Dear design office,

We are a public utility with power lines, masts and reservoirs to inspect. Our district crews need an electric four-rotor drone that carries a survey camera. We expect to call off about 100 a year. We buy by tender, so every figure below will be checked on delivered craft.

The camera and its mount weigh 0.7 kg. The mount clamps to two round rails of 10 mm diameter at 64 mm centres. It needs 150 mm of free rail and 190 mm of height between rails and ground. Its plug is an M8, A-coded, four pins, and takes battery voltage at up to 1.5 A plus a trigger signal. The camera turns right round, and in flight it needs a clear view, level and downward, in every direction.

Take-off mass with the camera must stay below 4.5 kg. Without the camera, the craft must stay in the air for 21 minutes. For gusts near masts we want full thrust of at least 1.7 times the take-off weight.

The craft travels in a vehicle locker 600 x 600 mm and 360 mm high, with its propellers still on. One person must be able to make it ready without tools.

Crews land on gravel and banks. It must survive a landing at five times its weight while drifting sideways. It will meet drizzle. The pilot must be able to tell nose from tail at a distance, also at dusk.

One switch must cut all drive power, whatever the electronics are doing, and must not be moved by a knock. The battery has to be connected with the craft dead.

Our depots repair the craft themselves. A damaged arm, motor or leg must be exchangeable with ordinary hand tools and no soldering.

Kind regards,
Fleet equipment, Network Inspection

**Design reasoning**

**What the craft has to lift and survive**

I budget 3.3 kg for the craft with its battery. With the 0.7 kg camera that is 4.0 kg, or 39 N. Thrust of 1.7 times this is 67 N, so each rotor must give 17 N. A landing at 5 g puts 196 N on two skids, 98 N each. With a sideways share of 0.3 it comes to about 102 N, and I design for 104 N.

**Rotor size against the locker**

Flight time wants large propellers and the locker wants a small craft. A six-cell pack of 22.2 V and 8 Ah holds 178 Wh. Using 80 % of it at an estimated 400 W in hover gives 178 x 0.8 / 400 = 0.356 h, or 21 minutes. That estimate is for propellers of 411 mm. Hover power goes roughly with the inverse of diameter, so 305 mm propellers would take about 540 W and stay up 16 minutes. I keep the large ones.

With 650 mm between opposite motors, neighbours stand 460 mm apart and the discs clear each other by 49 mm. Turning, they sweep a square of 871 mm. Rigid propellers parked on the diagonal would still need 750 mm. Folding arms would solve that, but they put a hinge and its play into the main load path. Folding blades do it alone: with both blades swung in along each arm, the motor boxes are the outermost points, in a square of about 530 mm. The arms can be fixed.

Each blade turns on a 4 mm shoulder screw held in both plates of a milled hub. At the 6,200 rpm overspeed limit a 12 g blade, with its centre 95 mm out, pulls 0.012 x 0.095 x 649² = 480 N. In double shear that is 19 MPa. An O-ring holds the blade where it is set, and spinning pulls it straight.

The motor is a bought 4006 outrunner of 380 rpm/V, which gives 0.025 N m an ampere. Hover with the camera takes about 0.2 N m, and the motor can hold 0.25 N m. Limited to 16 A it peaks at 0.39 N m, for which I expect 19 N a rotor, 76 N in all.

**Arms and centre frame**

The arms are carbon tubes, 16 x 14 mm. One rotor's thrust, taken as 20 N, acts 229 mm from the outer clamp's face, so the moment is 4.6 N m. The section modulus is 166 mm³ and the stress 28 MPa. The bore carries the leads.

For the centre I compare one 4 mm plate with two of 2 mm set 22 mm apart. Where clamps tie them together, the pair is at best about a hundred times as stiff for the same metal, and the space between takes the boards. The plates are 6061 sheet, laser-cut, since 100 sets a year pay for no tooling. Red milled clamps hold each arm at 58 and 92 mm from the centre. A dog-point screw under the inner one enters the tube's wall and sets length and roll.

At the outer end two printed nylon halves are bonded round the tube, and a cover under them holds the speed controller. Nylon creeps under a tight screw, so every mount screw tightens through an aluminium sleeve onto its insert. Powder printing suits these shapes at 400 of each a year.

**Getting the legs out of the picture**

Fixed legs tall enough for the camera would stand in its view. These swing 70 degrees outward and up. Raised, the lowest point of the skids is 205 mm above the old ground line, against 216 mm for the rails' underside, so a lens that hangs 20 mm or more below the rails looks under them.

A servo on the pivot would have to hold the landing. The skid stands 66 mm outside the pivot and 217 mm below it: 100 N x 66 mm + 30 N x 217 mm = 13.1 N m, too much for small gears. I use a slim screw actuator beside each leg. Its lever is 24.8 mm, so the landing puts 530 N into the rod. The M4 screw locks itself, and its coupling bears through a steel washer on a 4.5 mm nylon bulkhead at 10 MPa. The coupling slides on the motor's shaft, so the gears see torque only.

To raise the leg I estimate 7 N in the rod. The gear motor's 16 N mm gives about 23 N with a greased thread, and 12 N if it runs dry. At 650 rpm and 0.7 mm pitch the rod moves 7.6 mm/s and covers its 36.8 mm in about 5 s. Hall switches tell the leg board to slow down before each stop.

The strut is the arms' tube again. The landing has 58 N across it, 102 mm below its nylon socket: 5.9 N m, or 35 MPa. Milled tees join it to a 10 mm skid with foam sleeves. Red lights face forward and green ones aft on each leg. The legs swing about a fore-and-aft axis, so the lights keep facing that way when raised.

**Payload, canopy and wiring**

The rails hang in rubber bushes under the lower plate. Between the front bushes and the rear clamp collars 175 mm stays free. The M8 socket sits in the belly, behind a 2 A fuse.

The battery lies on the upper plate under a vacuum-formed ASA canopy. Plastic lets the satellite signal through, and one simple mould serves 100 a year. Four captive thumb screws hold it. The flight controller sits on soft dampers in the nose, and the compass at the tail, away from the battery's leads.

The radios' two whips go under the tail, away from the cells, and reach out behind the plates. Straight ones would hang down to 160 mm above the ground line, 36 mm below a lens that hangs 20 mm under the rails. I use elbow whips that lie level, with their lowest point at 215 mm, and turn them 30 degrees away from the rails.

The master switch is a locking toggle between two tongues of the plates. It sets and resets a latch at three MOSFETs on the power board. I let a broken switch lead leave the power on, because the opposite would drop the craft in flight. The arms have no fuses for the same reason.

**Building and mending it**

Motors, arms and legs are built as units. They go onto the lower plate with the boards and are tested there, and then the upper deck closes the frame. For repair, with canopy and battery off, fingers reach the arm plugs through a 68 mm window. Four clamp screws are slackened through holes in the plates, the key screw is backed out, and the arm slides out with its leads. A motor comes off on its plate, with four box screws and a plug. A leg comes off by its plug, its axle screws and the rod's clipped pin.

**Check against the brief**

- Rails: met. 10 mm at 64 mm centres, 175 mm free, 216 mm from the rails' underside to the ground.
- Camera supply: met, 2 A fuse and trigger line.
- Clear view: met all round for a lens 20 mm or more below the rails, as long as the camera's own plug and lead stay above it. The level whips pass above such a lens; their range so near the carbon rails has to be tested.
- Mass: 4.0 kg by estimate, to be weighed.
- Flight time: 21 minutes by estimate, with no margin, to be tested. With the camera I expect about 16.
- Thrust: 76 / 39 = 1.9 times the weight by estimate, to be tested.
- Locker: met, about 530 x 530 x 320 mm folded.
- Ready without tools: met. Blades, battery and canopy are worked by hand.
- Hard landing: to be tested. With the load shared evenly, rod, bulkhead and strut have margin on paper: 44 MPa against about 275, 10 against about 45, and 35 against several hundred. The printed leg socket and the rod's pin, which bends in it, are the pieces I would watch. The pin sees about 220 MPa, and annealed 303 steel yields at about 240. On a bank one skid can take nearly the whole load, which doubles these stresses. So the pin must be of hardened stainless steel, and the socket has to be worked out for that case before the test.
- Drizzle: to be tested. The canopy sheds rain, but the leg actuators have no seals, and the boards between the open-sided plates no coating. Both must be added first.
- Telling nose from tail: to be tested at distance.
- Master switch: missed. Its lever is locked against knocks, and it cuts all drive power while its lead, the latch and the MOSFETs are sound. With a broken lead or a MOSFET failed short, only pulling the battery's plug cuts the power. A locking hand switch, well away from the compass that lies over the toggle, must replace toggle, latch and MOSFETs before release; the model doesn't have it yet. Its make, its place and the run of its leads have to be worked out. Its own contacts must stand the rush of current into the speed controllers' capacitors and break 54 A, the draw at full thrust from a flat pack, and its extra weight must be saved elsewhere, as the flight time has no margin.
- Battery connected with the craft dead: met, with the switch off and the same parts sound.
- Depot repair: met, by plugs, screws and one clip. An arm is changed together with the mount halves bonded to it, and spares must come with their leads and plugs already fitted.

Two more points stay open. The front blade tips pass the canopy at only about 8 mm, and the flexing of arms, blades and canopy has to be worked out against that gap. And with four rotors the loss of one brings the craft down. So the flight controller must be set to hold the speed over ground to 10 m/s, and to stop the other rotors once the craft has tipped past 70 degrees; the model doesn't show these settings. From 60 m it then falls for √(2 x 60 / 9.81) = 3.5 s and travels 35 m. Crews must keep people as far off as the craft is high and 20 m more, here 80 m. The surplus is for the moment before it tips, for a fall slowed by drag, and for wind. I still have to ask the utility whether its crews can keep that distance at their sites.

design.py (build123d, millimetres) builds the pieces and their assembly, and ends with product, the parts list, where each made piece names the folder of its shop programs. Its other words: bodies: what moves as one, the first standing still; joins: how the copies of a body hold; joints: a tree, each at 0 in the pose drawn; stops: copies that meet at the end of a range; loops: pins that close a linkage; couples: gears, screws, belts and cables; cables: drawn only; order: each copy with the way it comes from, and how far; show: about six seconds of the product at work; carries: the load of its use; yearly: how many are made in a year; spec: the ratings, loads, sizes and flows of such a product; drives: what moves each axis; tools: tool points with their payload; balances: it walks, flies, swims or balances. Part 1 of 4:

FILE: design.py
"""Survey quadcopter: X frame, folding propellers, retracting T legs. The nose points to -y."""
import math

from build123d import *


# ---- Layout
WHEELBASE = 650
ARM_ANGLES = (225, 315, 45, 135)  # front left, front right, rear right, rear left
HUB_ANGLES = (-41, 49, -44, 49)
TURNS = (1, -1, 1, -1)  # anticlockwise or clockwise, seen from above
ARM_Z = 247
MOTOR_R = WHEELBASE / 2
M3_CLEAR, M25_CLEAR, PITCH = 3.4, 2.9, {2: 0.4, 2.5: 0.45, 3: 0.5, 4: 0.7}
INSERT_D, INSERT_L, INSERT_HOLE, TAPPING_CORE = 4, 5.7, 9, 1.35
BREAK, LEAD_IN = 0.3, 0.5  # chamfers
SPRING_PIN, SPRING_PIN_L = 3, 24  # ISO 8752

# ---- Centre frame
PLATE_T, PLATE_GAP, PLATE_CORNER = 2, 22, 3.5
DECK_Z = ARM_Z - PLATE_GAP / 2  # top of the lower plate
BELLY_Z = DECK_Z - PLATE_T
CEILING_Z = DECK_Z + PLATE_GAP
TOP_Z = CEILING_Z + PLATE_T
PLATE_QUARTER = ((20, 103), (27, 109), (60, 109), (60, 93), (83, 67), (83, 48), (76, 41))
TONGUE_W, TONGUE_END = 28, 129  # in the tail: they guard the master switch and carry the compass
NOSE_TONGUE = ((26, 109), (22, 113))  # of the upper plate, under the flight controller
TUBE_D, TUBE_BORE = 16, 14
ARM_START, ARM_L = 52, 248
LINER_BORE, LINER_L, LINER_LIP = 12, 4, 1.5  # one in each cut end of the tube; the XT30 plug passes them
BRAID_D, BRAID_BORE, BRAID_PAST = 11, 10, 3  # the leads' sleeve lies in the liners, and stands out past each end of the tube
LEAD_WAVE, LEAD_BENDS = 2.5, 8  # the leads lie slack in it, in a wave that takes them up when the XT30 plug is drawn back
CLAMP_AT = (58, 92)  # along the arm
CLAMP_W, CLAMP_T, CLAMP_FOOT, CLAMP_WAIST, CLAMP_SCOOP, CLAMP_ROUND = 42, 8, 6, 28, 4, 2
CLAMP_BOLTS, CLAMP_FEET, CLAMP_SPLIT = 22, 35, 0.4
COUNTERBORE = (6.4, 3.2)  # for ISO 4762 M3 in clamps and hubs: the head has more play than the shank, and the clamp keeps 0.8 of wall
KEY_D, KEY_L, KEY_DOG, KEY_SEAT, M4_CLEAR = 4, 6, (2.5, 1), 2.6, 4.5  # a dog point under the inner clamp enters one wall, and sets the arm's length and roll
GROMMET_HOLE, GROMMET_BORE, GROMMET_D, GROMMET_LIP = 20, 15, 25, 2  # it passes the harness with its plug
GROMMETS = ((45, -96), (-45, -96))  # upper plate
WINDOW = (68, 68, 12)  # in upper plate and battery tray: fingers reach the arms' plugs
LEG_WINDOW, LEG_WINDOW_Y = (54, 28, 6), 76  # the same over the leg board's plugs
DRAIN_AT = (27, -68)
LEAD_HOLE_D, LEAD_HOLE_X = 8, 69  # passes the plug of the leg lights

# ---- Payload rails
RAIL_D, RAIL_BORE, RAIL_L, RAIL_X, RAIL_DROP = 10, 8, 340, 32, 13
RAIL_Z = BELLY_Z - RAIL_DROP
HANGER_Y, HANGER_W, HANGER_T, HANGER_BORE, HANGER_SCREWS, HANGER_TAP = 96, 22, 6, 15, 16, 5
RAIL_BUSH_D, RAIL_BUSH_BORE, RAIL_BUSH_LIP = 18, 9.5, 2.5
RAIL_PLUG = (1.5, 7)  # head and stem
RAIL_COLLAR_D, RAIL_COLLAR_W = 18, 6  # one on each side of a rear hanger keeps the rail lengthwise

# ---- Canopy: corners of the right half above its rim
CANOPY_Z, CANOPY_WALL, CANOPY_EDGE = 264, 1.5, 3.5
NOSE_RIM, FRONT_RIM, FLANK_RIM = (21, -135, 0), (59, -112, 0), (108, -51, 0)
NOSE_TOP, SHOULDER, BROW = (18, -130, 17), (46, -97, 35), (25, -65, 56)
FLANK_TOP, HIP, CREST = (75, -4, 43), (88, 55, 34), (42, 88, 39)
FLANK_END, REAR_RIM, TAIL_RIM, TAIL_TOP = (108, 56, 0), (50, 110, 0), (21, 135, 0), (18, 130, 17)
POSTS, POST_HOLE = ((67, -78), (37, 101)), 4
POST_D, POST_L, POST_EDGE = 4.2, 20, 7  # self-clinching standoffs: their heads are pressed into the upper plate, and cannot turn
THUMB_HEAD, THUMB_L, THUMB_RIBS = (7, 4.5), 8, 18
KEEPER_D, KEEPER_T = 7, 0.5  # a retaining washer keeps each thumb screw in the canopy
POCKET_Z = CEILING_Z + POST_L + KEEPER_T + CANOPY_WALL - CANOPY_Z
POCKET_WALLS, POCKET_LEAN = (((92, -48), (70, -59), (56, -76), (53, -99)), ((26, 122), (28, 98), (42, 90), (68, 92))), 14
TROUGH_W, TROUGH_FROM, TROUGH_DROP = 32, 72, 2.5  # it starts behind the battery
GILLS, GILL_W, GILL_L, GILL_PITCH, GILL_AT, GILL_RAKE = 3, 3.2, 19, 9, (29, 20), -30

# ---- Motor mount, about the crossing of arm and motor axes
BOX_HALF = ((-31, 19.5), (-20, 20), (12, 29), (23, 29), (23.5, 13), (28, 8))
BOX_CORNER, BOX_WALL = 4, 2
BOX_SCREWS, BOX_STEP, BOX_RIB_W = ((-26, 15), (18, 24)), 0.6, 24
FRAME_ROOM = ((-24, 11.5), (12, 23.5), (30, 23.5))  # inside the two halves, whose sides carry the thrust
INLET, INLET_Y, OUTLET, OUTLETS = (15, 2.4), 11, (13, 2.5), (-17, -12, 22)  # the outlets
MOUNT_TOP, MOUNT_SEAM, MOUNT_BOTTOM = 6, -4, -15
MOUNT_BORE = TUBE_D + 0.3  # the halves meet all over, and are bonded to the tube with epoxy
LIMITER_D, LIMITER_BORE, LIMITER_HOLE = 5, 3.2, 5.2  # each screw of the mount tightens through a metal sleeve onto its insert, and not on nylon
COLLAR_D, COLLAR_FROM, COLLAR_TO = 21, -58, -24
PINCH_AT, PINCH_BOSS, PINCH_DROP, PINCH_SEAT, PINCH_HEAD, PINCH_FLANGE = (-47, 12), 9.5, 7.5, 4.2, 7.4, 2.5
COLLAR_LUG_AT, COLLAR_LUG_D = (-36.5, 10.8), 5
PEG_X, PEG_D, PEG_SEAT = -40, 4, 4.2  # a peg in each half enters the tube's wall and no further, and keeps the motor upright
MOTOR_PLATE_T, MOTOR_PLATE_CLEAR, PLATE_SLOT, PLATE_SLOT_AT, PLATE_SLOT_TURN = 2, 9, (22, 4.5), (-4, 18.5), 15
PHASE_AT, PHASE_PITCH, PHASE_HOLE, PHASE_NOTCH = 17, 2, 8, 4  # the leads are laid in through the notch, with their plug on
PHASE_PLUG, PHASE_NOSE, PHASE_PLUG_AT = (12, 9, 5.2), 6, (3, -2)  # MR30
ESC_SIZE, ESC_X = (26, 38, 8), 6

# ---- Motor, 4006 class
MOTOR_D, MOTOR_H, MOTOR_PCD, MOTOR_SHAFT, MOTOR_STUD = 46.4, 20, 25, 4, 6
BASE_D, BASE_T, BASE_TUBE, BASE_TUBE_H = 36, 3.5, 13, 14.5
BEARING_D, BEARING_W, BEARING_Z = 9, 4, (1.5, 10.5)
STATOR_D, STATOR_H, STATOR_Z, SLOTS, POLES = 40, 6, 5.5, 18, 24
RING_H, SPOKES, SEAT_D, PROP_SCREWS = 10, 5, 18, 12

# ---- Propeller
PROP_D, PROP_PITCH = 411, 135  # 16.2 x 5.3 inch
HUB_L, HUB_W, HUB_BOSS, PIVOT_R = 68, 14, 22, 27.5
HUB_LOWER_T, HUB_UPPER_T, HUB_GAP = 4, 3, 5
WASHER_T, RING_BORE, RING_CORD, RING_SEAT = 0.5, 5, 1.5, (8.6, 0.7)  # a washer under each blade, and an O-ring over it that is squeezed by a fifth
HUB_SLOT, HUB_PILOT, HUB_PIVOT_HOLE = (15, 14, 4.5), 4.03, 4.05
PIVOT_HEAD, PIVOT_SINK, PIVOT_THREAD = (6, 2.5), (9, 2), 5  # the shoulder screw bears in both halves of the hub; its lock nut is sunk underneath
BLADE_PIN, BLADE_PLAY, BLADE_ROOT_T, BLADE_ROOT_W, BLADE_NECK, BLADE_EDGE = 4, 0.05, 4, 12, 9, 0.4
BLADE_TIP = PROP_D / 2 - PIVOT_R
# from the pivot: leading edge, trailing edge, height of the leading edge, greatest thickness, share of the full pitch
BLADE_SHANK = ((BLADE_NECK, BLADE_ROOT_W / 2, -BLADE_ROOT_W / 2, 0, BLADE_ROOT_T, 0), (20, 12, -14, 1, 3.8, 0.55))
BLADE_ROWS = ((31, 14, -22, 1.5, 3.4, 1), (60, 12.5, -18.5, 1, 2.9, 1), (90, 11, -15, 0.5, 2.4, 1),
              (120, 9.5, -12, 0, 2, 1), (150, 8, -9.5, -0.5, 1.6, 1), (BLADE_TIP, 7, -7.5, -1, 1.3, 1))
BLADE_STEPS, BLADE_FULLNESS = [0, 0.15, 0.4, 0.7, 1], (0, 0.75, 1, 0.65, 0)  # along the chord
BLADE_FOLD = (-110, 128)  # from the motor's bell to the hub's post

# ---- Legs; s runs down the leg from its pivot, o outward from its axis
LEG_SPLAY, LEG_L, LEG_SWING, LEG_PIVOT_X = 17, 227, 70, 88
SKID_D, SKID_BORE, SKID_L = 10, 8, 300
SLEEVE_D, SLEEVE_L, SLEEVE_FROM, SLEEVE_RIBS, SLEEVE_GROOVE, SLEEVE_EDGE, CORE_D, CORE_PROUD = 25, 58, 25, 4, 1.2, 1, 19.5, 1
SLEEVE_PLAY = 0.1  # for the contact adhesive
STRETCH = 0.4  # by which foam and rubber are smaller than the tubes that they grip
CAP_D, CAP_L, CAP_BORE_L, CAP_COLLAR_D, CAP_DOME_D, CAP_BAND = 21, 23, 12, 18, 19.6, (6, 11)
LEG_PIVOT_Z = SLEEVE_D / 2 + LEG_L * math.cos(math.radians(LEG_SPLAY))
HORN = (19, 26)  # the actuator's axle, from the leg's pivot
CHEEK_T, CHEEK_GAP, CHEEK_BOLTS, CHEEK_TAP, CHEEK_POCKET = 6, 25, (64, 72), 7, 1.5
AXLE_D, AXLE_TAP, RUN = 6, 7.5, 0.04  # RUN: the play that comes off a shaft
BUSH_D, BUSH_L, BUSH_FLANGE, BUSH_LIP = 8, 6, 12, 1
SOCKET_W, SOCKET_T, SOCKET_L, SOCKET_CORNER = 21, 22.6, 125, 4
STRUT_FROM, STRUT_L = 80, 138
STRUT_BORE = TUBE_D + 0.1  # reamed, so that the strut slides down to its shoulder
STRUT_PIN_AT = 90  # a spring pin keeps the skid from being twisted
LUG_S, LUG_O, LUG_GAP, LUG_W, LUG_R = 119, 19, 7.5, 20, 5
CUFF_H, CUFF_PROUD, CUFF_PINCH, CUFF_BOSS_W, CUFF_SEAT, CUFF_SLIT = 9, 1.2, 12, 13, 3.8, (1.6, 30)
CUFF_INSERT, CUFF_INSERT_FROM = (3.5, 4), 2  # it bears on a shoulder
SOCKET_ROOM, SOCKET_LEAD, SOCKET_LEAD_D = 14.5, 25, 6
LIGHT_SIZE, LIGHT_FROM, LIGHT_PAD, LIGHT_SCREWS, LIGHT_LEAD = (14, 49, 1), 66, 2.7, (70, 111.5), 75.5
LAMPS, LIGHT_BOSS = (85.5, 95, 104.5), 5.2
TEE_SOCKET_D, TEE_CROSS_D, TEE_H, TEE_L, TEE_WEB, TEE_SPLIT = 21, 16, 35, 46, 4, 0.4
TEE_SCREWS, TEE_HEAD, TEE_NECK, TEE_SHOULDER = ((15, 13.5), (11, 29)), 5, 24, 10
TEE_BEAD_D, TEE_BEAD_H = 23, 3
STRUT_END = LEG_L - STRUT_FROM - STRUT_L  # above the skid's axis

# ---- Leg actuator; u runs from its upper eye toward the rod
ACT_CASE, ACT_CASE_L, ACT_TAPER, ACT_GUIDE, ACT_L = (14.5, 16), 40, 5, 10.5, 96
ACT_EYE_D, ACT_EYE_BORE, ACT_LEAD_U, ACT_CORNER = 11, 6.3, 7.5, 1.4
GEARBOX, GEAR_CAN_L, GEAR_SHAFT, GEAR_SHAFT_L, GEAR_FLAT = (10, 12, 9), 15, 3, 10, 2.5  # N20
GEARBOX_U, GEAR_FLOAT, GEAR_BOSS_ROOM = 33.5, 0.3, (4.4, 1.3)
BULKHEAD_T, BULKHEAD_HOLE = 4.5, 3.6  # it takes the landing's thrust from the coupling
# The coupling slides on the flat of the motor's shaft, whose tip stays 1.3 short of the lead screw: torque passes, and thrust does not.
COUPLING_D, COUPLING_L, COUPLING_PLAY, COUPLING_TAP, COUPLING_RUN_OUT = 7, 9.9, 0.05, 4.4, 1.1
THRUST_D, THRUST_BORE, COLLAR_ROOM = 7, 4.2, 7.6  # a PTFE washer below the coupling
SEAT_WASHER, SEAT_WASHER_ROOM = (9, 3.2, 0.8), 9.5  # ISO 7093, above it: spreads the thrust on the bulkhead
LEAD_D, LEAD_L, LEAD_WAY = 4, 50, 4.6
NUT_W, NUT_T, NUT_SPIGOT, NUT_SPIGOT_L = 7.6, 3, 5.6, 5
MAGNET, MAGNET_SEAT = (2, 1), 2.1  # in the nut, for the end switches
STRIP_SIZE, STRIP_FROM, HALL_LEAD = (7, 48, 0.8), 46, 1.5  # the end switches' board, on the aft face; each lies so far short of its stop
ROD_D, ROD_BORE, ROD_BORE_L, ROD_END, ROD_PIN = 7, 5.4, 42, 4.5, 4
NOSE_L, ACT_SCREWS_U, ACT_SCREWS_X, ACT_EAR_D, ACT_EAR_H = 4.5, (48.5, 93.4), 5.8, 4.8, 3.5
ACT_EAR_CLEAR, ACT_EAR_HEAD, ACT_EAR_SEAT, ACT_LEAD_D, ACT_TERMINALS = 1.9, 3.6, 3, 2.4, (6, 3.6)
PIN_HEAD, PIN_GROOVE, PIN_GRIP, PIN_L, CLIP_D, CLIP_T = (6.5, 1.2), (3.2, 0.65), LUG_W + 0.4, LUG_W + 2.6, 7, 0.6
SLIDE = 0.2  # a side, on printed guides

# ---- Electrics
POWER_BOARD, POWER_FRONT, SPACER_H, BOARD_T = (100, 36), 44, 4, 1.6
POWER_SOCKET_X, POWER_TAB, POWER_EARS = 56, (65, 22), (58.5, 39)
POWER_HOLES = ((54, 15), (54, -15), (0, 19), (0, -19), (-44, 0))  # the first two carry the battery socket
ARM_SOCKET_R, THROTTLE_AT = 20, (38, 11.5)  # along each arm, and to its side
XT30, XT30_PITCH, XT30_HOLE, XT30_PEGS, XT30_PEG_HOLE, XT30_MOUTH, XT30_NOSE = (13, 10.2, 5.2), 5, 1.9, (5, 5.5), 1, 8, 6
HARNESS_X, SWITCH_JACK, BUZZER_JACK, BUTTON_JACK, PAYLOAD_JACK = 8, (28.6, -10), (10, -29), (-42, -11), (-42.5, 10)
GH_PITCH = 1.25  # JST GH; the master switch alone has four ways, the first of them free, so that its plug fits no other socket
LEG_BOARD, LEG_BOARD_Y, LEG_BOARD_HOLES, LEG_JACKS, LEG_JACK_Y = (56, 30), 76, (48, 22), (19.5, 10), -3.7
BATTERY, BATTERY_LEAD, PAD_SIZE, TRAY_T, TRAY_LIP = (88, 140, 36), (-34, 20), (8, 48, 2), 2, 7
END_PAD_Y = 55  # the pads hold the cells above the frame screws' heads, and leave these and the key holes free
STRAP_Y, STRAP_W, STRAP_T, STRAP_LAP, STRAP_SLOT = 20, 16, 2, 60, (3.5, 18)
TRAY_SCREWS, TRAY_EAR_D, TRAY_SCREW_ROOM = (39, 78), 10, 7
TRAY_WALL, TRAY_PLAY = 1.6, 1.3  # room for the cells to swell
FC_Y, FC_SIZE, FC_TRAY, DAMPERS = -94, (44, 36, 11), (44, 36, 4), (15, 12)
# Hollow balls of 0.25 N/mm under 37 g: heave at 26 Hz, roll and pitch at 34 Hz and below, against the rotors' 58 Hz in hover.
DAMPER_D, DAMPER_H, DAMPER_WALL, DAMPER_HOLE, DAMPER_NECK, DAMPER_SEAT = 10, 8, 0.6, 5, 1.5, 8
PORT_W, PORT_H, PORT_DEPTH, HARNESS_PORT_W = 9, 4.4, 5, 20.4  # mouths for JST GH plugs of 6 and 15 ways
FC_PORTS, HARNESS_PORT, RECEIVER_PORT = (-10.5, 0, 10.5), -5, 11  # in its left side; in its right side
GNSS_Y, GNSS_SIZE, GNSS_PATCH, BRIDGE_W, BRIDGE_DECK = -85, (25, 25, 8), (18, 2), 10, (40, 25, 3)  # the antenna is level with the battery's top
STANDOFF_L, STANDOFF_AF, STANDOFF_TAP = 25, 5.5, 8
COMPASS_Y, COMPASS_SIZE = 118, (20, 14, 6)  # as far from the battery's leads as the canopy allows
STATUS_AT, STATUS_TURN, STATUS_SIZE = (1, -72), 30, (32, 22, 11)
BUTTON_AT, BUTTON_W, BUZZER_AT, BUZZER_SIZE = (-65, -32), 11, (69, -31), (12, 18, 18)
RADIO_AT, RADIO_SIZE, RECEIVER_SIZE, STUB = (66, 36), (18, 28, 10), (18, 30, 7), (4, 33)  # the stub is the receiver's second aerial
AERIAL_AT, AERIAL_FOOT, AERIAL_D, AERIAL_L, AERIAL_SPLAY = (51, 100), (8, 14), (7, 5), 70, 30  # an elbow whip for each radio lies level under the tail, above the camera's view, and turns away from the rail
SMA_D, SMA_PITCH, SMA_L, SMA_HOLE, SMA_MATE, SMA_NUT, SMA_TAIL = 6.35, 0.706, 11, 6.5, 4.5, (8, 2), (4, 9)  # RP-SMA bulkhead socket, 1/4-36
SOCKET_SIZE, PLUG_H = (8.2, 15.6, 16), 13
XT60_PITCH, XT60_HOLE, LIGHT_WIRES, BOARD_HOLE, LIGHT_HOLE = 7.2, 4.5, 3.6, 3.2, 2

# ---- Master switch, a locking toggle that lies back between the two plates' tongues, and the payload's M8 socket under the belly
SWITCH_Y, SWITCH_RISE, SWITCH_HOLE, SWITCH_D, SWITCH_BUSH, SWITCH_CASE, SWITCH_NUT = 106, 12, 6.3, 6, 9, (13.2, 7.9, 9.7), (8, 2)
SWITCH_PIVOT, SWITCH_LEVER, SWITCH_GRIP, SWITCH_TILT, SWITCH_TAGS, SWITCH_TAG = 6.9, 10.5, (5, 9), 12.5, (-4.7, 0, 4.7), (0.8, 2, 4.2)
HOLDER, HOLDER_SCREWS, HOLDER_PLAY = (26, 10, 21), 17.2, 0.3
PAYLOAD_AT, PAYLOAD_HOLE, PAYLOAD_THREAD, PAYLOAD_MATE, PAYLOAD_FLANGE, PAYLOAD_NUT = (-67, 32), 10.2, 10, 8, (13, 3), (12, 2.5)
PAYLOAD_TAIL, PAYLOAD_CUP, PAYLOAD_CORE, PAYLOAD_DEEP, PAYLOAD_PINS, PAYLOAD_PIN = 12, 3, 5.4, 7, 1.75, 1.4

# ---- Worked out from the above
MOTOR_Z = ARM_Z + MOUNT_TOP + MOTOR_PLATE_T
BLADE_Z = MOTOR_H + HUB_LOWER_T + WASHER_T + BLADE_ROOT_T / 2  # above the motor's base
HUB_TOP = MOTOR_H + HUB_LOWER_T + HUB_GAP + HUB_UPPER_T
BOARD_Z = DECK_Z + SPACER_H
BATTERY_Z = TOP_Z + TRAY_T + PAD_SIZE[2]
BRIDGE_Z = TOP_Z + TRAY_T + STANDOFF_L
COUPLING_U = GEARBOX_U + GEAR_FLOAT + BULKHEAD_T + SLIDE + SEAT_WASHER[2]
PIVOT_SHOULDER = HUB_LOWER_T - PIVOT_SINK[1] + HUB_GAP + HUB_UPPER_T
FC_TRAY_Z = TOP_Z + DAMPER_H
BRAID_Z = ARM_Z - (LINER_BORE - BRAID_D) / 2
HOLDER_Y = SWITCH_Y + PLATE_T - HOLDER[1] / 2
BOX_LIMITER_L, COLLAR_LIMITER_L = MOUNT_TOP - MOUNT_SEAM, round(PINCH_SEAT + PINCH_DROP - INSERT_L, 1)


def lug_from_horn(swing):
    """Where the rod's eye lies from the actuator's axle, (x, z), with the leg swung out so far."""
    a = math.radians(LEG_SPLAY + swing)
    return LUG_S * math.sin(a) + LUG_O * math.cos(a) - HORN[0], LUG_O * math.sin(a) - LUG_S * math.cos(a) - HORN[1]


ACT_OPEN = math.hypot(*lug_from_horn(0))
ACT_STROKE = ACT_OPEN - math.hypot(*lug_from_horn(LEG_SWING))
ACT_LEAN, ACT_RAISED = (math.degrees(math.atan2(x, -z)) for x, z in map(lug_from_horn, (0, LEG_SWING)))
NUT_U = ACT_L - NOSE_L  # the nut rests on the nose with the leg down
ROD_L = round(ACT_OPEN - NUT_U + ROD_END, 1)
ROD_EYE = ACT_OPEN - NUT_U
HALL_U = (NUT_U - NUT_T / 2 - ACT_STROKE + HALL_LEAD, NUT_U - NUT_T / 2 - HALL_LEAD)  # leg up, leg down

UP = (Align.CENTER, Align.CENTER, Align.MIN)
DOWN = (Align.CENTER, Align.CENTER, Align.MAX)


def corners(x, y):
    return [(x, y), (-x, y), (-x, -y), (x, -y)]


def both_sides(points):
    """A half outline and its mirror image in the x axis, in order."""
    return [*points, *((x, -y) for x, y in reversed(points))]


def turned(angle, x, y):
    a = math.radians(angle)
    return x * math.cos(a) - y * math.sin(a), x * math.sin(a) + y * math.cos(a)


def tapped_hole(d, depth):
    """A blind metric thread down from each current location, and the tap drill's run-out."""
    Cylinder(d / 2, depth, align=DOWN, mode=Mode.SUBTRACT)
    Cylinder((d - PITCH[d]) / 2, depth + 3 * PITCH[d], align=DOWN, mode=Mode.SUBTRACT)


def lead_in(d, size=LEAD_IN):
    """Chamfers the mouth of a hole that goes down from each current location."""
    Cone(d / 2, d / 2 + size, size, align=DOWN, mode=Mode.SUBTRACT)


POST_HOLES = [(side * x, y) for x, y in POSTS for side in (1, -1)]
CLAMP_HOLES = [turned(a, r, side * CLAMP_FEET / 2) for a in ARM_ANGLES for r in CLAMP_AT for side in (1, -1)]
KEY_HOLES = [turned(a, r, side * CLAMP_BOLTS / 2) for a in ARM_ANGLES for r in CLAMP_AT for side in (1, -1)]  # a key reaches each clamp screw
ARM_KEYS = [turned(a, CLAMP_AT[0], 0) for a in ARM_ANGLES]
AERIALS = corners(*AERIAL_AT)[:2]  # control, telemetry
HOLDER_HOLES = [(side * HOLDER_SCREWS / 2, HOLDER_Y) for side in (1, -1)]
CHEEK_HOLES = [p for x in CHEEK_BOLTS for p in corners(x, (CHEEK_GAP + CHEEK_T) / 2)]
HANGER_HOLES = [(x + side * HANGER_SCREWS / 2, y) for x, y in corners(RAIL_X, HANGER_Y) for side in (1, -1)]
BOARD_HOLES = [*POWER_HOLES] + [(x, LEG_BOARD_Y + y) for x, y in corners(LEG_BOARD_HOLES[0] / 2, LEG_BOARD_HOLES[1] / 2)]
DAMPER_HOLES = [(x, FC_Y + y) for x, y in corners(*DAMPERS)]
TRAY_HOLES, BRIDGE_HOLES = corners(*TRAY_SCREWS)[:2], corners(*TRAY_SCREWS)[2:]  # the tray's rear and front ears
STRAP_SLOTS = corners((BATTERY[0] + STRAP_SLOT[0]) / 2, STRAP_Y)


# ======== Canopy
def facet(a, b, c):
    """The plane through three corners, facing away from the middle of the canopy."""
    a, b, c = Vector(a), Vector(b), Vector(c)
    normal = (b - a).cross(c - a).normalized()
    return Plane(a, z_dir=normal if normal.dot(a) > 0 else -normal)


def flip(point):
    return (-point[0], *point[1:])


FLANK = facet(FLANK_RIM, FLANK_END, FLANK_TOP)


def canopy_facets():
    across = [(NOSE_RIM, NOSE_TOP), (NOSE_TOP, BROW), (BROW, CREST), (CREST, TAIL_TOP), (TAIL_TOP, TAIL_RIM)]
    beside = [(NOSE_TOP, FRONT_RIM, SHOULDER), (FRONT_RIM, FLANK_RIM, SHOULDER), (SHOULDER, BROW, FLANK_TOP), (FLANK_RIM, FLANK_END, FLANK_TOP),
              (FLANK_TOP, HIP, CREST), (HIP, FLANK_END, REAR_RIM), (HIP, CREST, (*REAR_RIM[:2], TAIL_TOP[2])), (REAR_RIM, TAIL_RIM, TAIL_TOP)]
    return [facet(a, b, flip(a)) for a, b in across] + [facet(*row) for row in beside] + [facet(*map(flip, row)) for row in beside]


def rounded_block(planes, radius, grow):
    """What lies behind all the planes, with edges of that radius, grown all round."""
    block = Solid.make_box(400, 400, 400, Plane((-200, -200, -200)))
    for plane in planes:
        block = block.split(plane.offset(-radius), Keep.BOTTOM)
    return offset(block, radius + grow, kind=Kind.ARC, mode=Mode.PRIVATE)


def screw_pocket(feet):
    """A pocket for a canopy screw: a floor, and three leaning walls on the line through feet."""
    walls = [Plane((0, 0, POCKET_Z), z_dir=(0, 0, -1))]
    for a, b in zip(feet, feet[1:]):
        inward = Vector(b[1] - a[1], a[0] - b[0]).normalized()
        walls.append(Plane((*a, POCKET_Z), z_dir=inward - Vector(0, 0, math.tan(math.radians(POCKET_LEAN)))))
    return rounded_block(walls, CANOPY_EDGE - CANOPY_WALL, CANOPY_WALL)


def roof_trough():
    """A shallow channel that sheds rain off the back of the roof."""
    start = BROW[2] + (CREST[2] - BROW[2]) * (TROUGH_FROM - BROW[1]) / (CREST[1] - BROW[1])
    floor = facet((0, TROUGH_FROM, start), (1, TROUGH_FROM, start), (0, CREST[1], CREST[2] - TROUGH_DROP))
    sides = [Plane((side * TROUGH_W / 2, CREST[1], CREST[2] - TROUGH_DROP), z_dir=(side, 0, -1)) for side in (1, -1)]
    return rounded_block([Plane(floor.origin, z_dir=-floor.z_dir), *sides], CANOPY_EDGE - CANOPY_WALL, CANOPY_WALL)


def canopy_room():
    """The inside of the canopy as a solid, down to well below the rim."""
    pockets = [screw_pocket(feet) for feet in POCKET_WALLS]
    pockets += [pocket.mirror(Plane.YZ) for pocket in pockets]
    body = rounded_block([*canopy_facets(), Plane((0, 0, -20), z_dir=(0, 0, -1))], CANOPY_EDGE, -CANOPY_WALL)
    for hollow in (*pockets, roof_trough()):
        body -= hollow
    return body


def gill_plane():
    """On the right flank, at the middle gill: x along the aircraft, y up the slope."""
    y, z = GILL_AT
    x = FLANK_RIM[0] - z * FLANK.z_dir.Z / FLANK.z_dir.X
    return Plane((x, y, z), x_dir=(0, 1, 0), z_dir=FLANK.z_dir)


def make_canopy():
    room = canopy_room()
    with BuildPart() as canopy:
        add(room)
        offset(amount=CANOPY_WALL, kind=Kind.ARC)
        add(room, mode=Mode.SUBTRACT)
        split(bisect_by=Plane.XY, keep=Keep.TOP)
        with BuildSketch(Plane.XY.offset(POCKET_Z)):
            with Locations(*POST_HOLES):
                Circle(POST_HOLE / 2)
        extrude(amount=2 * CANOPY_WALL, both=True, mode=Mode.SUBTRACT)
        with BuildSketch(gill_plane()):
            with GridLocations(GILL_PITCH, 0, GILLS, 1):
                SlotOverall(GILL_L, GILL_W, rotation=90 + GILL_RAKE)
        gills = extrude(amount=2 * CANOPY_WALL, both=True, mode=Mode.SUBTRACT)
        mirror(gills, Plane.YZ, mode=Mode.SUBTRACT)
    return canopy.part


def plate_outline(upper=False):
    right = both_sides(PLATE_QUARTER)
    if upper:
        right[-2:] = [(x, -y) for x, y in NOSE_TONGUE]
    with BuildSketch() as outline:
        Polygon(*right, *((-x, y) for x, y in reversed(right)), align=None)
        Rectangle(TONGUE_W, TONGUE_END, align=(Align.CENTER, Align.MIN))
        fillet(outline.vertices(), PLATE_CORNER)
        if upper:
            with Locations(*POST_HOLES):
                Circle(POST_EDGE)
    return outline.sketch


def make_lower_plate():
    outline = plate_outline()
    with BuildPart() as plate:
        extrude(outline, PLATE_T, dir=(0, 0, 1))
        with Locations(*CLAMP_HOLES, *KEY_HOLES, *CHEEK_HOLES, *BOARD_HOLES, *HOLDER_HOLES, DRAIN_AT):
            Hole(M3_CLEAR / 2)
        with Locations(*HANGER_HOLES):
            Hole(M25_CLEAR / 2)
        with Locations((LEAD_HOLE_X, 0), (-LEAD_HOLE_X, 0)):
            Hole(LEAD_HOLE_D / 2)
        with Locations(*ARM_KEYS):
            Hole(M4_CLEAR / 2)
        with Locations(*AERIALS):
            Hole(SMA_HOLE / 2)
        with Locations(PAYLOAD_AT):
            Hole(PAYLOAD_HOLE / 2)
    return plate.part


def make_upper_plate():
    outline = plate_outline(upper=True)
    with BuildPart() as plate:
        extrude(outline, PLATE_T, dir=(0, 0, 1))
        with Locations(*CLAMP_HOLES, *KEY_HOLES, *CHEEK_HOLES, *TRAY_HOLES, *BRIDGE_HOLES):
            Hole(M3_CLEAR / 2)
        with Locations(*POST_HOLES):
            Hole(POST_D / 2)
        with Locations(*AERIALS):
            Hole(LEAD_HOLE_D / 2)
        with Locations(*DAMPER_HOLES):
            Hole(DAMPER_HOLE / 2)
        with BuildSketch():
            with Locations(*GROMMETS):
                Circle(GROMMET_HOLE / 2)
            RectangleRounded(*WINDOW)
            with Locations((0, LEG_WINDOW_Y)):
                RectangleRounded(*LEG_WINDOW)
            with Locations(*STRAP_SLOTS):
                RectangleRounded(*STRAP_SLOT, 1)
            with Locations((POWER_SOCKET_X, 0)):
                RectangleRounded(SOCKET_SIZE[1] + 3, SOCKET_SIZE[0] + 3, 2.5)
        extrude(amount=PLATE_T, mode=Mode.SUBTRACT)
    return plate.part


def make_arm_clamp():
    """One of two like halves; the tube's axis is z, the foot stands on a plate at -y."""
    foot = -PLATE_GAP / 2
    with BuildPart() as clamp:
        with BuildSketch() as profile:
            with Locations((0, foot)):
                Rectangle(CLAMP_W, CLAMP_FOOT, align=(Align.CENTER, Align.MIN))
                Rectangle(CLAMP_WAIST, -foot - CLAMP_SPLIT / 2, align=(Align.CENTER, Align.MIN))
            step = profile.vertices().filter_by(lambda v: abs(v.Y - foot - CLAMP_FOOT) < 0.01).sort_by(Axis.X)
            fillet(step[1:3], CLAMP_SCOOP)
            fillet(profile.vertices().filter_by(lambda v: abs(abs(v.X) - CLAMP_W / 2) < 0.01), CLAMP_ROUND)
            Circle(TUBE_D / 2, mode=Mode.SUBTRACT)
        extrude(amount=CLAMP_T / 2, both=True)
        with Locations(Plane.XZ.offset(-foot)):
            with Locations((CLAMP_BOLTS / 2, 0)):
                CounterBoreHole(M3_CLEAR / 2, COUNTERBORE[0] / 2, COUNTERBORE[1])
            with Locations((-CLAMP_BOLTS / 2, 0), (CLAMP_FEET / 2, 0), (-CLAMP_FEET / 2, 0)):
                Hole(1.5)  # M3
            Hole(KEY_D / 2)  # M4
    return clamp.part


def make_rail_hanger():
    with BuildPart() as hanger:
        with BuildSketch():
            Circle(HANGER_W / 2)
            Rectangle(HANGER_W, RAIL_DROP, align=(Align.CENTER, Align.MIN))
            Circle(HANGER_BORE / 2, mode=Mode.SUBTRACT)
        extrude(amount=HANGER_T / 2, both=True)
        with Locations((0, 0, HANGER_T / 2), Location((0, 0, -HANGER_T / 2), (180, 0, 0))):
            lead_in(HANGER_BORE)
        with Locations(Plane((0, RAIL_DROP, 0), x_dir=(1, 0, 0), z_dir=(0, 1, 0))):
            with GridLocations(HANGER_SCREWS, 0, 2, 1):
                tapped_hole(2.5, HANGER_TAP)
    return hanger.part


# ======== Motor mount
def box_outline(inset=0):
    with BuildSketch() as outline:
        Polygon(*both_sides(BOX_HALF)[::-1], align=None)
        fillet(outline.vertices(), BOX_CORNER)
        if inset:
            offset(amount=-inset)
    return outline.sketch


def box_room(within=BOX_HALF):
    """Inside the walls, less the four screw bosses."""
    inner = box_outline(BOX_WALL + 0.5)
    with BuildSketch() as room:
        add(inner)
        Polygon(*both_sides(within)[::-1], align=None, mode=Mode.INTERSECT)
        with Locations(*both_sides(BOX_SCREWS)):
            Circle(INSERT_D + 0.3, mode=Mode.SUBTRACT)
        with Locations((COLLAR_TO + 2, 0)):
            Rectangle(20, 60, align=(Align.MAX, Align.CENTER), mode=Mode.SUBTRACT)
    return room.sketch


def mount_half(top, inset, boss_h, limiter):
    """A frame with half the collar, from the arm's axis up to top; the collar's sleeves reach so far into it."""
    outline, room = box_outline(inset), box_room(FRAME_ROOM)
    pinches = both_sides([PINCH_AT])
    with BuildPart() as half:
        extrude(outline, top, dir=(0, 0, 1))
        with BuildSketch(Plane.YZ.offset(COLLAR_FROM)):
            Circle(COLLAR_D / 2)
        extrude(amount=COLLAR_TO - COLLAR_FROM)
        with BuildSketch():
            with Locations((PINCH_AT[0], 0)):
                SlotCenterToCenter(2 * PINCH_AT[1], PINCH_BOSS, rotation=90)
        extrude(amount=boss_h)
        with Locations(((PINCH_AT[0] + BOX_HALF[0][0]) / 2, 0)):
            Box(BOX_HALF[0][0] - PINCH_AT[0] + 2, 2 * PINCH_AT[1] + 3, PINCH_FLANGE, align=UP)  # flange from box to pinch screws
        split(bisect_by=Plane.XY, keep=Keep.TOP)
        extrude(room, top, dir=(0, 0, 1), mode=Mode.SUBTRACT)
        with BuildSketch(Plane.YZ.offset(COLLAR_FROM)):
            Circle(MOUNT_BORE / 2)
        extrude(amount=-COLLAR_FROM, mode=Mode.SUBTRACT)
        with Locations(Plane((COLLAR_FROM, 0, 0), z_dir=(-1, 0, 0))):
            lead_in(MOUNT_BORE)
        with Locations((PEG_X, 0, TUBE_BORE / 2)):
            Cone(PEG_D / 2 - BREAK, PEG_D / 2, BREAK, align=UP)
            with Locations((0, 0, BREAK)):
                Cylinder(PEG_D / 2, (MOUNT_BORE - TUBE_BORE) / 2, align=UP)
        with Locations(*both_sides(BOX_SCREWS)):
            Hole(LIMITER_HOLE / 2)
        with Locations(*pinches):
            Cylinder(LIMITER_HOLE / 2, limiter, align=UP, mode=Mode.SUBTRACT)
        with Locations(*(Pos(x, y) * Rot(180, 0, 0) for x, y in both_sides(BOX_SCREWS) + pinches)):
            lead_in(LIMITER_HOLE, BREAK)
    return half.part


def make_mount_upper():
    half = mount_half(MOUNT_TOP, 0, MOUNT_TOP, PINCH_SEAT)
    with BuildPart() as upper:
        add(half)
        with Locations(*((x, y, PINCH_SEAT) for x, y in both_sides([PINCH_AT]))):
            Cylinder(PINCH_HEAD / 2, COLLAR_D, align=UP, mode=Mode.SUBTRACT)
        with BuildSketch(Plane.YZ.offset(BOX_SCREWS[1][0] + 1)):  # cooling slots in the front wall
            with Locations(*((side * INLET_Y, MOUNT_TOP / 2) for side in (1, -1))):
                SlotOverall(*INLET)
        extrude(amount=BOX_HALF[-1][0], mode=Mode.SUBTRACT)
    return upper.part


def make_mount_lower():
    """Drawn with its split face down."""
    half, outline, inner = mount_half(-MOUNT_SEAM, BOX_STEP, PINCH_DROP, PINCH_DROP - INSERT_L), box_outline(), box_outline(BOX_WALL)
    with BuildPart() as lower:
        add(half)
        with BuildSketch():  # the rib on the nose runs through the step
            add(outline)
            add(inner, mode=Mode.SUBTRACT)
            Rectangle(2 * BOX_HALF[-1][0], BOX_RIB_W, align=(Align.MIN, Align.CENTER), mode=Mode.INTERSECT)
        extrude(amount=-MOUNT_SEAM)
        with Locations(*((x, y, PINCH_FLANGE) for x, y in both_sides([COLLAR_LUG_AT]))):
            Cylinder(COLLAR_LUG_D / 2, PINCH_DROP - PINCH_FLANGE, align=UP)
        with Locations(*((x, y, PINCH_DROP) for x, y in both_sides([PINCH_AT]))):
            Cylinder(INSERT_D / 2, INSERT_L, align=DOWN, mode=Mode.SUBTRACT)
    return lower.part


def make_mount_cover():
    outline, room, depth = box_outline(), box_room(), MOUNT_SEAM - MOUNT_BOTTOM
    with BuildPart() as cover:
        extrude(outline, depth, dir=(0, 0, -1))
        fillet(cover.edges().group_by(Axis.Z)[0], 1.2)
        extrude(room, depth - BOX_WALL, dir=(0, 0, -1), mode=Mode.SUBTRACT)
        with BuildSketch(Plane.YZ.offset(COLLAR_FROM)):
            with Locations((0, -MOUNT_SEAM)):
                Circle(COLLAR_D / 2 + SLIDE)
        extrude(amount=COLLAR_TO - COLLAR_FROM + 3, mode=Mode.SUBTRACT)
        with Locations(*both_sides(BOX_SCREWS)):
            Cylinder(INSERT_D / 2, INSERT_HOLE, align=DOWN, mode=Mode.SUBTRACT)
        with BuildSketch(Plane.XY.offset(-depth)):  # air outlets and drains
            with Locations(*((x, 0) for x in OUTLETS)):
                SlotOverall(*OUTLET, rotation=90)
        extrude(amount=BOX_WALL, mode=Mode.SUBTRACT)
    return cover.part


def make_motor_plate():
    outline = box_outline()
    with BuildPart() as plate:
        with BuildSketch() as flat:
            add(outline)
            with Locations((COLLAR_TO + 2.5, 0)):
                RectangleRounded(30, COLLAR_D - 2, 2.5, align=(Align.MAX, Align.CENTER), mode=Mode.SUBTRACT)
            with Locations((PHASE_AT, 0)):
                Circle(PHASE_HOLE / 2, mode=Mode.SUBTRACT)
                Rectangle(BOX_HALF[-1][0], PHASE_NOTCH, align=(Align.MIN, Align.CENTER), mode=Mode.SUBTRACT)
            fillet(flat.vertices().filter_by(lambda v: v.X > PHASE_AT and abs(v.Y) < PHASE_NOTCH), 1)
            for side in (1, -1):
                with Locations((PLATE_SLOT_AT[0], side * PLATE_SLOT_AT[1])):
                    SlotOverall(*PLATE_SLOT, rotation=side * PLATE_SLOT_TURN, mode=Mode.SUBTRACT)
            Circle(MOTOR_PLATE_CLEAR / 2, mode=Mode.SUBTRACT)
        extrude(amount=MOTOR_PLATE_T)
        with Locations(*both_sides(BOX_SCREWS)):
            Hole(M3_CLEAR / 2)
        with PolarLocations(MOTOR_PCD / 2, 4, 45):  # outrunner base: 4 x M3 on 25
            Hole(M3_CLEAR / 2)
    return plate.part


# ======== Propeller
def hub_outline():
    with BuildSketch() as outline:
        SlotOverall(HUB_L, HUB_W)
        SlotOverall(HUB_BOSS, HUB_W, rotation=90)
        fillet(outline.vertices().filter_by(lambda v: abs(abs(v.Y) - HUB_W / 2) < 0.01 and abs(v.X) < HUB_W), 3)
    return outline.sketch


def hub_half(thick):
    """A plate on z = 0 with half the centre post on top."""
    outline = hub_outline()
    with BuildPart() as half:
        extrude(outline, thick, dir=(0, 0, 1))
        with BuildSketch():
            SlotOverall(HUB_BOSS, HUB_W, rotation=90)
        extrude(amount=thick + HUB_GAP / 2)
        with BuildSketch():
            with GridLocations(2 * HUB_SLOT[0], 0, 2, 1):
                SlotOverall(*HUB_SLOT[1:])
        extrude(amount=thick, mode=Mode.SUBTRACT)
        with GridLocations(0, PROP_SCREWS, 1, 2):  # propeller seat: 2 x M3 at 12 about a 4 mm pilot
            Hole(M3_CLEAR / 2)
        with GridLocations(2 * PIVOT_R, 0, 2, 1):
            Hole(HUB_PIVOT_HOLE / 2)
    return half.part


def make_hub_lower():
    half = hub_half(HUB_LOWER_T)
    with BuildPart() as hub:
        add(half)
        Hole(HUB_PILOT / 2)
        with Locations(Rot(180, 0, 0)):
            lead_in(HUB_PILOT, BREAK)
        with GridLocations(2 * PIVOT_R, 0, 2, 1):
            Cylinder(PIVOT_SINK[0] / 2, PIVOT_SINK[1], align=UP, mode=Mode.SUBTRACT)
    return hub.part


def make_hub_upper():
    """Drawn with its top face down."""
    half = hub_half(HUB_UPPER_T)
    with BuildPart() as hub:
        add(half)
        with GridLocations(0, PROP_SCREWS, 1, 2):
            Cylinder(COUNTERBORE[0] / 2, COUNTERBORE[1], align=UP, mode=Mode.SUBTRACT)
        with GridLocations(2 * PIVOT_R, 0, 2, 1):
            with Locations((0, 0, HUB_UPPER_T)):
                Cylinder(RING_SEAT[0] / 2, RING_SEAT[1], align=DOWN, mode=Mode.SUBTRACT)
    return hub.part


def blade_station(row, hand):
    """Five points from the leading to the trailing edge: (y, height of the camber line, thickness)."""
    x, lead, trail, high, thick, share = row
    chord, edge = lead - trail, BLADE_ROOT_T + (BLADE_EDGE - BLADE_ROOT_T) * min(1, 1.3 * share)
    drop = share * chord * PROP_PITCH / (2 * math.pi * (x + PIVOT_R))
    return [(hand * (lead - f * chord), high - f * drop + 0.12 * share * chord * f * (1 - f), edge + (thick - edge) * full)
            for f, full in zip(BLADE_STEPS, BLADE_FULLNESS)]


def blade_section(row, hand):
    back, face = ([Vector(row[0], y, z + side * t / 2) for y, z, t in blade_station(row, hand)] for side in (1, -1))
    return Face(Wire([Edge.make_spline(back, parameters=BLADE_STEPS), Edge.make_line(back[-1], face[-1]),
                      Edge.make_spline(face, parameters=BLADE_STEPS), Edge.make_line(face[0], back[0])]))


def blade_root():
    with BuildSketch() as root:
        Circle(BLADE_ROOT_W / 2)
        Rectangle(BLADE_NECK, BLADE_ROOT_W, align=(Align.MIN, Align.CENTER))
        Circle((BLADE_PIN + BLADE_PLAY) / 2, mode=Mode.SUBTRACT)
    return root.sketch


def blade(hand):
    """Bought: moulded in carbon laminate, and sold in weighed pairs."""
    shank = [blade_section(row, hand) for row in (*BLADE_SHANK, BLADE_ROWS[0])]
    span = [blade_section(row, hand) for row in BLADE_ROWS]
    root = blade_root()
    with BuildPart() as part:
        extrude(root, BLADE_ROOT_T / 2, both=True)
        loft(shank, ruled=True)
        loft(span)
    return part.part


def make_blade_ccw():
    return blade(1)


def make_blade_cw():
    return blade(-1)


# ======== Legs
def cheek_web():
    """Where the cheek is thinned, behind the rib that carries the actuator."""
    edge, (hx, hy) = PLATE_QUARTER[-1][0] - LEG_PIVOT_X, HORN
    with BuildSketch() as web:
        Polygon((edge + 0.5, 8.5), (hx - 4, hy + 7), (edge + 0.5, hy + 7), align=None)
        fillet(web.vertices().sort_by(Axis.Y)[0], 2.3)
    return web.sketch


def cheek_outline():
    """About the leg's pivot: x outward, y up. Its tongue stands between the plates."""
    deck, ceiling, inner = DECK_Z - LEG_PIVOT_Z, CEILING_Z - LEG_PIVOT_Z, CHEEK_BOLTS[0] - 4 - LEG_PIVOT_X
    edge, (hx, hy) = PLATE_QUARTER[-1][0] - LEG_PIVOT_X, HORN
    with BuildSketch() as profile:
        Polygon((inner, deck), (edge + 2.5, deck), (edge + 2.5, -7), (0, -16), (6.5, -15), (6.5, 4), (10, 16), (hx + 5, hy - 4),
                (hx + 5, hy + 5), (hx - 4, hy + 5), (7, 22), (-5, 21), (edge + 1, ceiling), (inner, ceiling), align=None)
        fillet(profile.vertices().filter_by(lambda v: v.X > hx), 4.4)
        fillet(profile.vertices().filter_by(lambda v: inner + 1 < v.X < hx - 3), 2.3)
    return profile.sketch


def make_leg_cheek():
    outline, web = cheek_outline(), cheek_web()
    with BuildPart() as cheek:
        extrude(outline, CHEEK_T / 2, both=True)
        with BuildSketch(Plane.XY.offset(CHEEK_T / 2), Plane.XY.offset(CHEEK_POCKET - CHEEK_T / 2)):
            add(web)
        extrude(amount=-CHEEK_POCKET, mode=Mode.SUBTRACT)
        with Locations((0, 0), HORN):
            Hole(M3_CLEAR / 2)
        with Locations(*(Plane((x - LEG_PIVOT_X, z - LEG_PIVOT_Z, 0), z_dir=(0, out, 0)) for x in CHEEK_BOLTS for z, out in ((DECK_Z, -1), (CEILING_Z, 1)))):
            tapped_hole(3, CHEEK_TAP)
    return cheek.part


def make_leg_axle():
    with BuildPart() as axle:
        Cylinder((AXLE_D - RUN) / 2, CHEEK_GAP)
        chamfer(axle.edges().filter_by(GeomType.CIRCLE), BREAK)
        with Locations((0, 0, CHEEK_GAP / 2), Location((0, 0, -CHEEK_GAP / 2), (180, 0, 0))):
            tapped_hole(3, AXLE_TAP)
    return axle.part

def make_leg_socket():
    """About the pivot: x outward, the strut along -z. Both faces take a light board."""
    cuff_z = CUFF_H / 2 - SOCKET_L
    with BuildPart() as socket:
        with BuildSketch(Plane.XZ):
            Circle(SOCKET_W / 2)
            Rectangle(SOCKET_W, SOCKET_L, align=(Align.CENTER, Align.MAX))
        extrude(amount=SOCKET_T / 2, both=True)
        fillet(socket.edges().filter_by(lambda e: abs(abs(e.center().Y) - SOCKET_T / 2) < 0.01 and e.center().Z > 1 - SOCKET_L), SOCKET_CORNER)
        with BuildSketch(Plane.XY.offset(-SOCKET_L)):
            RectangleRounded(SOCKET_W + 2 * CUFF_PROUD, SOCKET_T + 2 * CUFF_PROUD, SOCKET_CORNER + 4)
        extrude(amount=CUFF_H)
        with BuildSketch(Plane.XZ):  # fork for the push rod
            with Locations((LUG_O, -LUG_S)):
                Circle(LUG_R)
                Rectangle(LUG_O - TUBE_D / 2, 2 * LUG_R, align=(Align.MAX, Align.CENTER))
        extrude(amount=LUG_W / 2, both=True)
        with BuildSketch(Plane.XZ):  # boss for the pinch screw
            with Locations((-CUFF_PINCH, cuff_z)):
                Circle(CUFF_H / 2 - 0.3)
        extrude(amount=CUFF_BOSS_W / 2, both=True)
        with BuildSketch(Plane.XZ):
            with Locations(*((0, -s) for s in LIGHT_SCREWS)):
                Circle(LIGHT_BOSS / 2)
        extrude(amount=SOCKET_T / 2 + LIGHT_PAD, both=True)
        with Locations((LUG_O + 1, 0, -LUG_S)):
            Box(14, LUG_GAP, 20, mode=Mode.SUBTRACT)
        with Locations((0, 0, -STRUT_FROM)):
            Cylinder(STRUT_BORE / 2, SOCKET_L, align=DOWN, mode=Mode.SUBTRACT)
            Cylinder(SOCKET_ROOM / 2, STRUT_FROM - BUSH_D, align=UP, mode=Mode.SUBTRACT)
        with Locations(Location((0, 0, -SOCKET_L), (180, 0, 0))):
            lead_in(STRUT_BORE)
        with Locations((0, 0, -SOCKET_L)):
            Box(SOCKET_W, *CUFF_SLIT, align=(Align.MAX, Align.CENTER, Align.MIN), mode=Mode.SUBTRACT)
        with BuildSketch(Plane.XZ):
            Circle(BUSH_D / 2)
            with Locations((LUG_O, -LUG_S)):
                Circle((ROD_PIN + SLIDE) / 2)
            with Locations((0, -STRUT_PIN_AT)):
                Circle(SPRING_PIN / 2)
            with Locations((-CUFF_PINCH, cuff_z)):
                Circle(M25_CLEAR / 2)
            with Locations(*((0, -s) for s in LIGHT_SCREWS)):
                Circle(TAPPING_CORE / 2)
            with Locations((0, -LIGHT_LEAD)):
                Circle(LIGHT_WIRES / 2 + 0.8)
        extrude(amount=SOCKET_T, both=True, mode=Mode.SUBTRACT)
        for side in (1, -1):
            with Locations(Plane((0, side * SOCKET_T / 2, 0), z_dir=(0, side, 0))):
                lead_in(BUSH_D)
            with Locations(Plane((LUG_O, side * LUG_W / 2, -LUG_S), z_dir=(0, side, 0))):
                lead_in(ROD_PIN + SLIDE, BREAK)
        for start, way, d in ((CUFF_SEAT, 1, 5), (-CUFF_INSERT_FROM, -1, CUFF_INSERT[0]), (-CUFF_INSERT_FROM - CUFF_INSERT[1], -1, 5)):  # screw head; insert and its mouth
            with BuildSketch(Plane.XZ.offset(start)):
                with Locations((-CUFF_PINCH, cuff_z)):
                    Circle(d / 2)
            extrude(amount=way * SOCKET_T, mode=Mode.SUBTRACT)
        with Locations((-SOCKET_W / 2, 0, -SOCKET_LEAD)):
            Cylinder(SOCKET_LEAD_D / 2, SOCKET_W / 2, rotation=(0, 90, 0), mode=Mode.SUBTRACT)
    return socket.part


def make_actuator_shell():
    """One of two like halves; the eye's axis is y, the rod leaves along -z."""
    half, guide = (Align.CENTER, Align.MIN, Align.MAX), (ACT_GUIDE, ACT_GUIDE)
    motor_from, motor_to = GEARBOX_U - GEARBOX[2] - GEAR_CAN_L - GEAR_FLOAT, GEARBOX_U + GEAR_FLOAT
    collar_from, collar_to = COUPLING_U - SEAT_WASHER[2] - SLIDE, COUPLING_U + COUPLING_L + WASHER_T + SLIDE
    ears = [(side * ACT_SCREWS_X, -u) for u in ACT_SCREWS_U for side in (1, -1)]
    with BuildPart() as shell:
        for u, size in ((0, (ACT_EYE_D, ACT_CASE[1])), (ACT_TAPER, ACT_CASE), (ACT_CASE_L, ACT_CASE), (ACT_CASE_L + ACT_TAPER, guide), (ACT_L, guide)):
            with BuildSketch(Plane.XY.offset(-u)) as section:
                Rectangle(size[0], size[1] / 2, align=half[:2])
                fillet(section.vertices().group_by(Axis.Y)[-1], ACT_CORNER)
        loft(ruled=True)
        with BuildSketch(Plane.XZ):
            Circle(ACT_EYE_D / 2)
        extrude(amount=SLIDE - CHEEK_GAP / 2)
        with BuildSketch(Plane.XZ):
            with Locations(*ears):
                Circle(ACT_EAR_D / 2)
        extrude(amount=-ACT_EAR_H)
        with BuildSketch(Plane.XZ.offset(-ACT_EAR_SEAT)):
            with Locations(*ears[::2]):
                Circle(ACT_EAR_HEAD / 2)
        extrude(amount=-ACT_GUIDE, mode=Mode.SUBTRACT)
        with BuildSketch(Plane.XZ):
            Circle(ACT_EYE_BORE / 2)
            with Locations(*ears[::2]):
                Circle(ACT_EAR_CLEAR / 2)
            with Locations(*ears[1::2]):
                Circle(TAPPING_CORE / 2)
        extrude(amount=-CHEEK_GAP, mode=Mode.SUBTRACT)
        with Locations(Plane((0, CHEEK_GAP / 2 - SLIDE, 0), z_dir=(0, 1, 0))):
            lead_in(ACT_EYE_BORE)
        with Locations((0, 0, -motor_from)):
            Box(GEARBOX[0] + 2 * SLIDE, GEARBOX[1] / 2 + SLIDE, motor_to - motor_from, align=half, mode=Mode.SUBTRACT)
            Box(ACT_TERMINALS[0], GEARBOX[1] / 2 + SLIDE, ACT_TERMINALS[1], align=(Align.CENTER, Align.MIN, Align.MIN), mode=Mode.SUBTRACT)
        with Locations((0, 0, -ACT_LEAD_U)):
            Cylinder(ACT_LEAD_D / 2, ACT_CASE[0], rotation=(0, 90, 0), mode=Mode.SUBTRACT)
        for start, end, d in ((GEARBOX_U, GEARBOX_U + GEAR_BOSS_ROOM[1], GEAR_BOSS_ROOM[0]), (GEARBOX_U, COUPLING_U, BULKHEAD_HOLE), (collar_from, collar_to, COLLAR_ROOM),
                              (collar_from, COUPLING_U + 2 * SLIDE, SEAT_WASHER_ROOM), (COUPLING_U, NUT_U, LEAD_WAY), (NUT_U, ACT_L, ROD_D + 2 * SLIDE)):
            with Locations((0, 0, -start)):
                Cylinder(d / 2, end - start, align=DOWN, mode=Mode.SUBTRACT)
        with Locations((0, 0, NUT_T + ACT_STROKE - NUT_U)):
            Box(NUT_W + 2 * SLIDE, NUT_W / 2 + SLIDE, NUT_T + ACT_STROKE, align=half, mode=Mode.SUBTRACT)
    return shell.part


def shaft_seat():
    """The motor's shaft with its flat, and the play to slide on it."""
    with BuildSketch() as seat:
        Circle((GEAR_SHAFT + COUPLING_PLAY) / 2)
        with Locations((GEAR_FLAT + (COUPLING_PLAY - GEAR_SHAFT) / 2, 0)):
            Rectangle(GEAR_SHAFT, GEAR_SHAFT, align=(Align.MIN, Align.CENTER), mode=Mode.SUBTRACT)
    return seat.sketch


def make_coupling():
    """Joins gear motor and lead screw, and is the screw's thrust collar."""
    seat = shaft_seat()
    with BuildPart() as coupling:
        Cylinder(COUPLING_D / 2, COUPLING_L, align=DOWN)
        chamfer(coupling.edges().filter_by(GeomType.CIRCLE), BREAK)
        extrude(seat, COUPLING_L, dir=(0, 0, -1), mode=Mode.SUBTRACT)
        with Locations((0, 0, -COUPLING_L)):
            Cylinder(LEAD_D / 2, COUPLING_TAP, align=UP, mode=Mode.SUBTRACT)  # M4
            Cylinder((LEAD_D - PITCH[LEAD_D]) / 2, COUPLING_TAP + COUPLING_RUN_OUT, align=UP, mode=Mode.SUBTRACT)
        Cone(0, GEAR_SHAFT / 2 + BREAK, GEAR_SHAFT / 2 + BREAK, align=DOWN, mode=Mode.SUBTRACT)  # lead-in
    return coupling.part


def make_lead_nut():
    with BuildPart() as nut:
        Box(NUT_W, NUT_W, NUT_T, align=UP)
        Cylinder((NUT_SPIGOT - RUN) / 2, NUT_SPIGOT_L, align=DOWN)
        chamfer(nut.edges().group_by(Axis.Z)[0], BREAK)
        Hole(LEAD_D / 2)  # M4
        with Locations(Plane((0, NUT_W / 2, NUT_T / 2), z_dir=(0, 1, 0))):
            Cylinder(MAGNET_SEAT / 2, MAGNET[1], align=DOWN, mode=Mode.SUBTRACT)
    return nut.part


def make_push_rod():
    with BuildPart() as rod:
        Cylinder(ROD_D / 2, ROD_L, align=DOWN)
        chamfer(rod.edges().group_by(Axis.Z)[0], LEAD_IN)
        Cylinder(ROD_BORE / 2, ROD_BORE_L, align=DOWN, mode=Mode.SUBTRACT)
        Cylinder(NUT_SPIGOT / 2, NUT_SPIGOT_L + 1, align=DOWN, mode=Mode.SUBTRACT)
        lead_in(NUT_SPIGOT, BREAK)
        with Locations((0, 0, -ROD_EYE)):
            Cylinder(ROD_PIN / 2, ROD_D, rotation=(90, 0, 0), mode=Mode.SUBTRACT)
    return rod.part


def make_rod_pin():
    with BuildPart() as pin:
        Cylinder(PIN_HEAD[0] / 2, PIN_HEAD[1], align=UP)
        Cylinder((ROD_PIN - RUN) / 2, PIN_L, align=DOWN)
        chamfer(pin.edges().group_by(Axis.Z)[0], BREAK)
        with BuildSketch(Plane.XY.offset(-PIN_GRIP)):  # groove for a DIN 6799 clip
            Circle(ROD_PIN)
            Circle(PIN_GROOVE[0] / 2, mode=Mode.SUBTRACT)
        extrude(amount=-PIN_GROOVE[1], mode=Mode.SUBTRACT)
    return pin.part


def tee_web():
    right = [(TEE_L / 2, 0), (TEE_L / 2, TEE_SHOULDER), (TEE_NECK / 2, TEE_H)]
    return [*right, *((-x, y) for x, y in reversed(right))]


def make_tee_half():
    """Split face on z = 0; the skid lies along x, the strut along y."""
    with BuildPart() as tee:
        with BuildSketch():
            Polygon(*tee_web(), align=None)
        extrude(amount=TEE_WEB)
        with BuildSketch(Plane.XZ.offset(-TEE_H)):  # bead round the socket's mouth
            Circle(TEE_BEAD_D / 2)
        extrude(amount=TEE_BEAD_H)
        for socket_d, cross_d, mode in ((TEE_SOCKET_D, TEE_CROSS_D, Mode.ADD), (TUBE_D, SKID_D, Mode.SUBTRACT)):
            Cylinder(cross_d / 2, TEE_L, rotation=(0, 90, 0), mode=mode)
            with BuildSketch():
                with Locations((0, STRUT_END)):
                    Circle(socket_d / 2)
                    Rectangle(socket_d, TEE_H - STRUT_END, align=(Align.CENTER, Align.MIN))
                split(bisect_by=Plane.YZ)
            revolve(axis=Axis.Y, mode=mode)
        split(bisect_by=Plane.XY.offset(TEE_SPLIT / 2), keep=Keep.TOP)
        with Locations(*((x, y, TEE_WEB) for x, y in TEE_SCREWS)):
            Hole(M25_CLEAR / 2)
            Cylinder(TEE_HEAD / 2, TEE_SOCKET_D, align=UP, mode=Mode.SUBTRACT)
        with Locations(*((-x, y) for x, y in TEE_SCREWS)):
            Hole(1.25)  # M2.5
    return tee.part


def make_sleeve_core():
    with BuildPart() as core:
        with BuildSketch():
            Circle(CORE_D / 2)
            Circle((SKID_D - STRETCH) / 2, mode=Mode.SUBTRACT)
        extrude(amount=SLEEVE_L + 2 * CORE_PROUD)
    return core.part


def make_skid_sleeve():
    with BuildPart() as sleeve:
        Cylinder(SLEEVE_D / 2, SLEEVE_L, align=UP)
        chamfer(sleeve.edges().filter_by(GeomType.CIRCLE), SLEEVE_EDGE)
        with BuildSketch(*(Plane.XY.offset(k * SLEEVE_L / SLEEVE_RIBS - SLEEVE_GROOVE / 2) for k in range(1, SLEEVE_RIBS))):
            Circle(SLEEVE_D)
            Circle(SLEEVE_D / 2 - SLEEVE_GROOVE, mode=Mode.SUBTRACT)
        extrude(amount=SLEEVE_GROOVE, mode=Mode.SUBTRACT)
        Hole((CORE_D + SLEEVE_PLAY) / 2)
    return sleeve.part
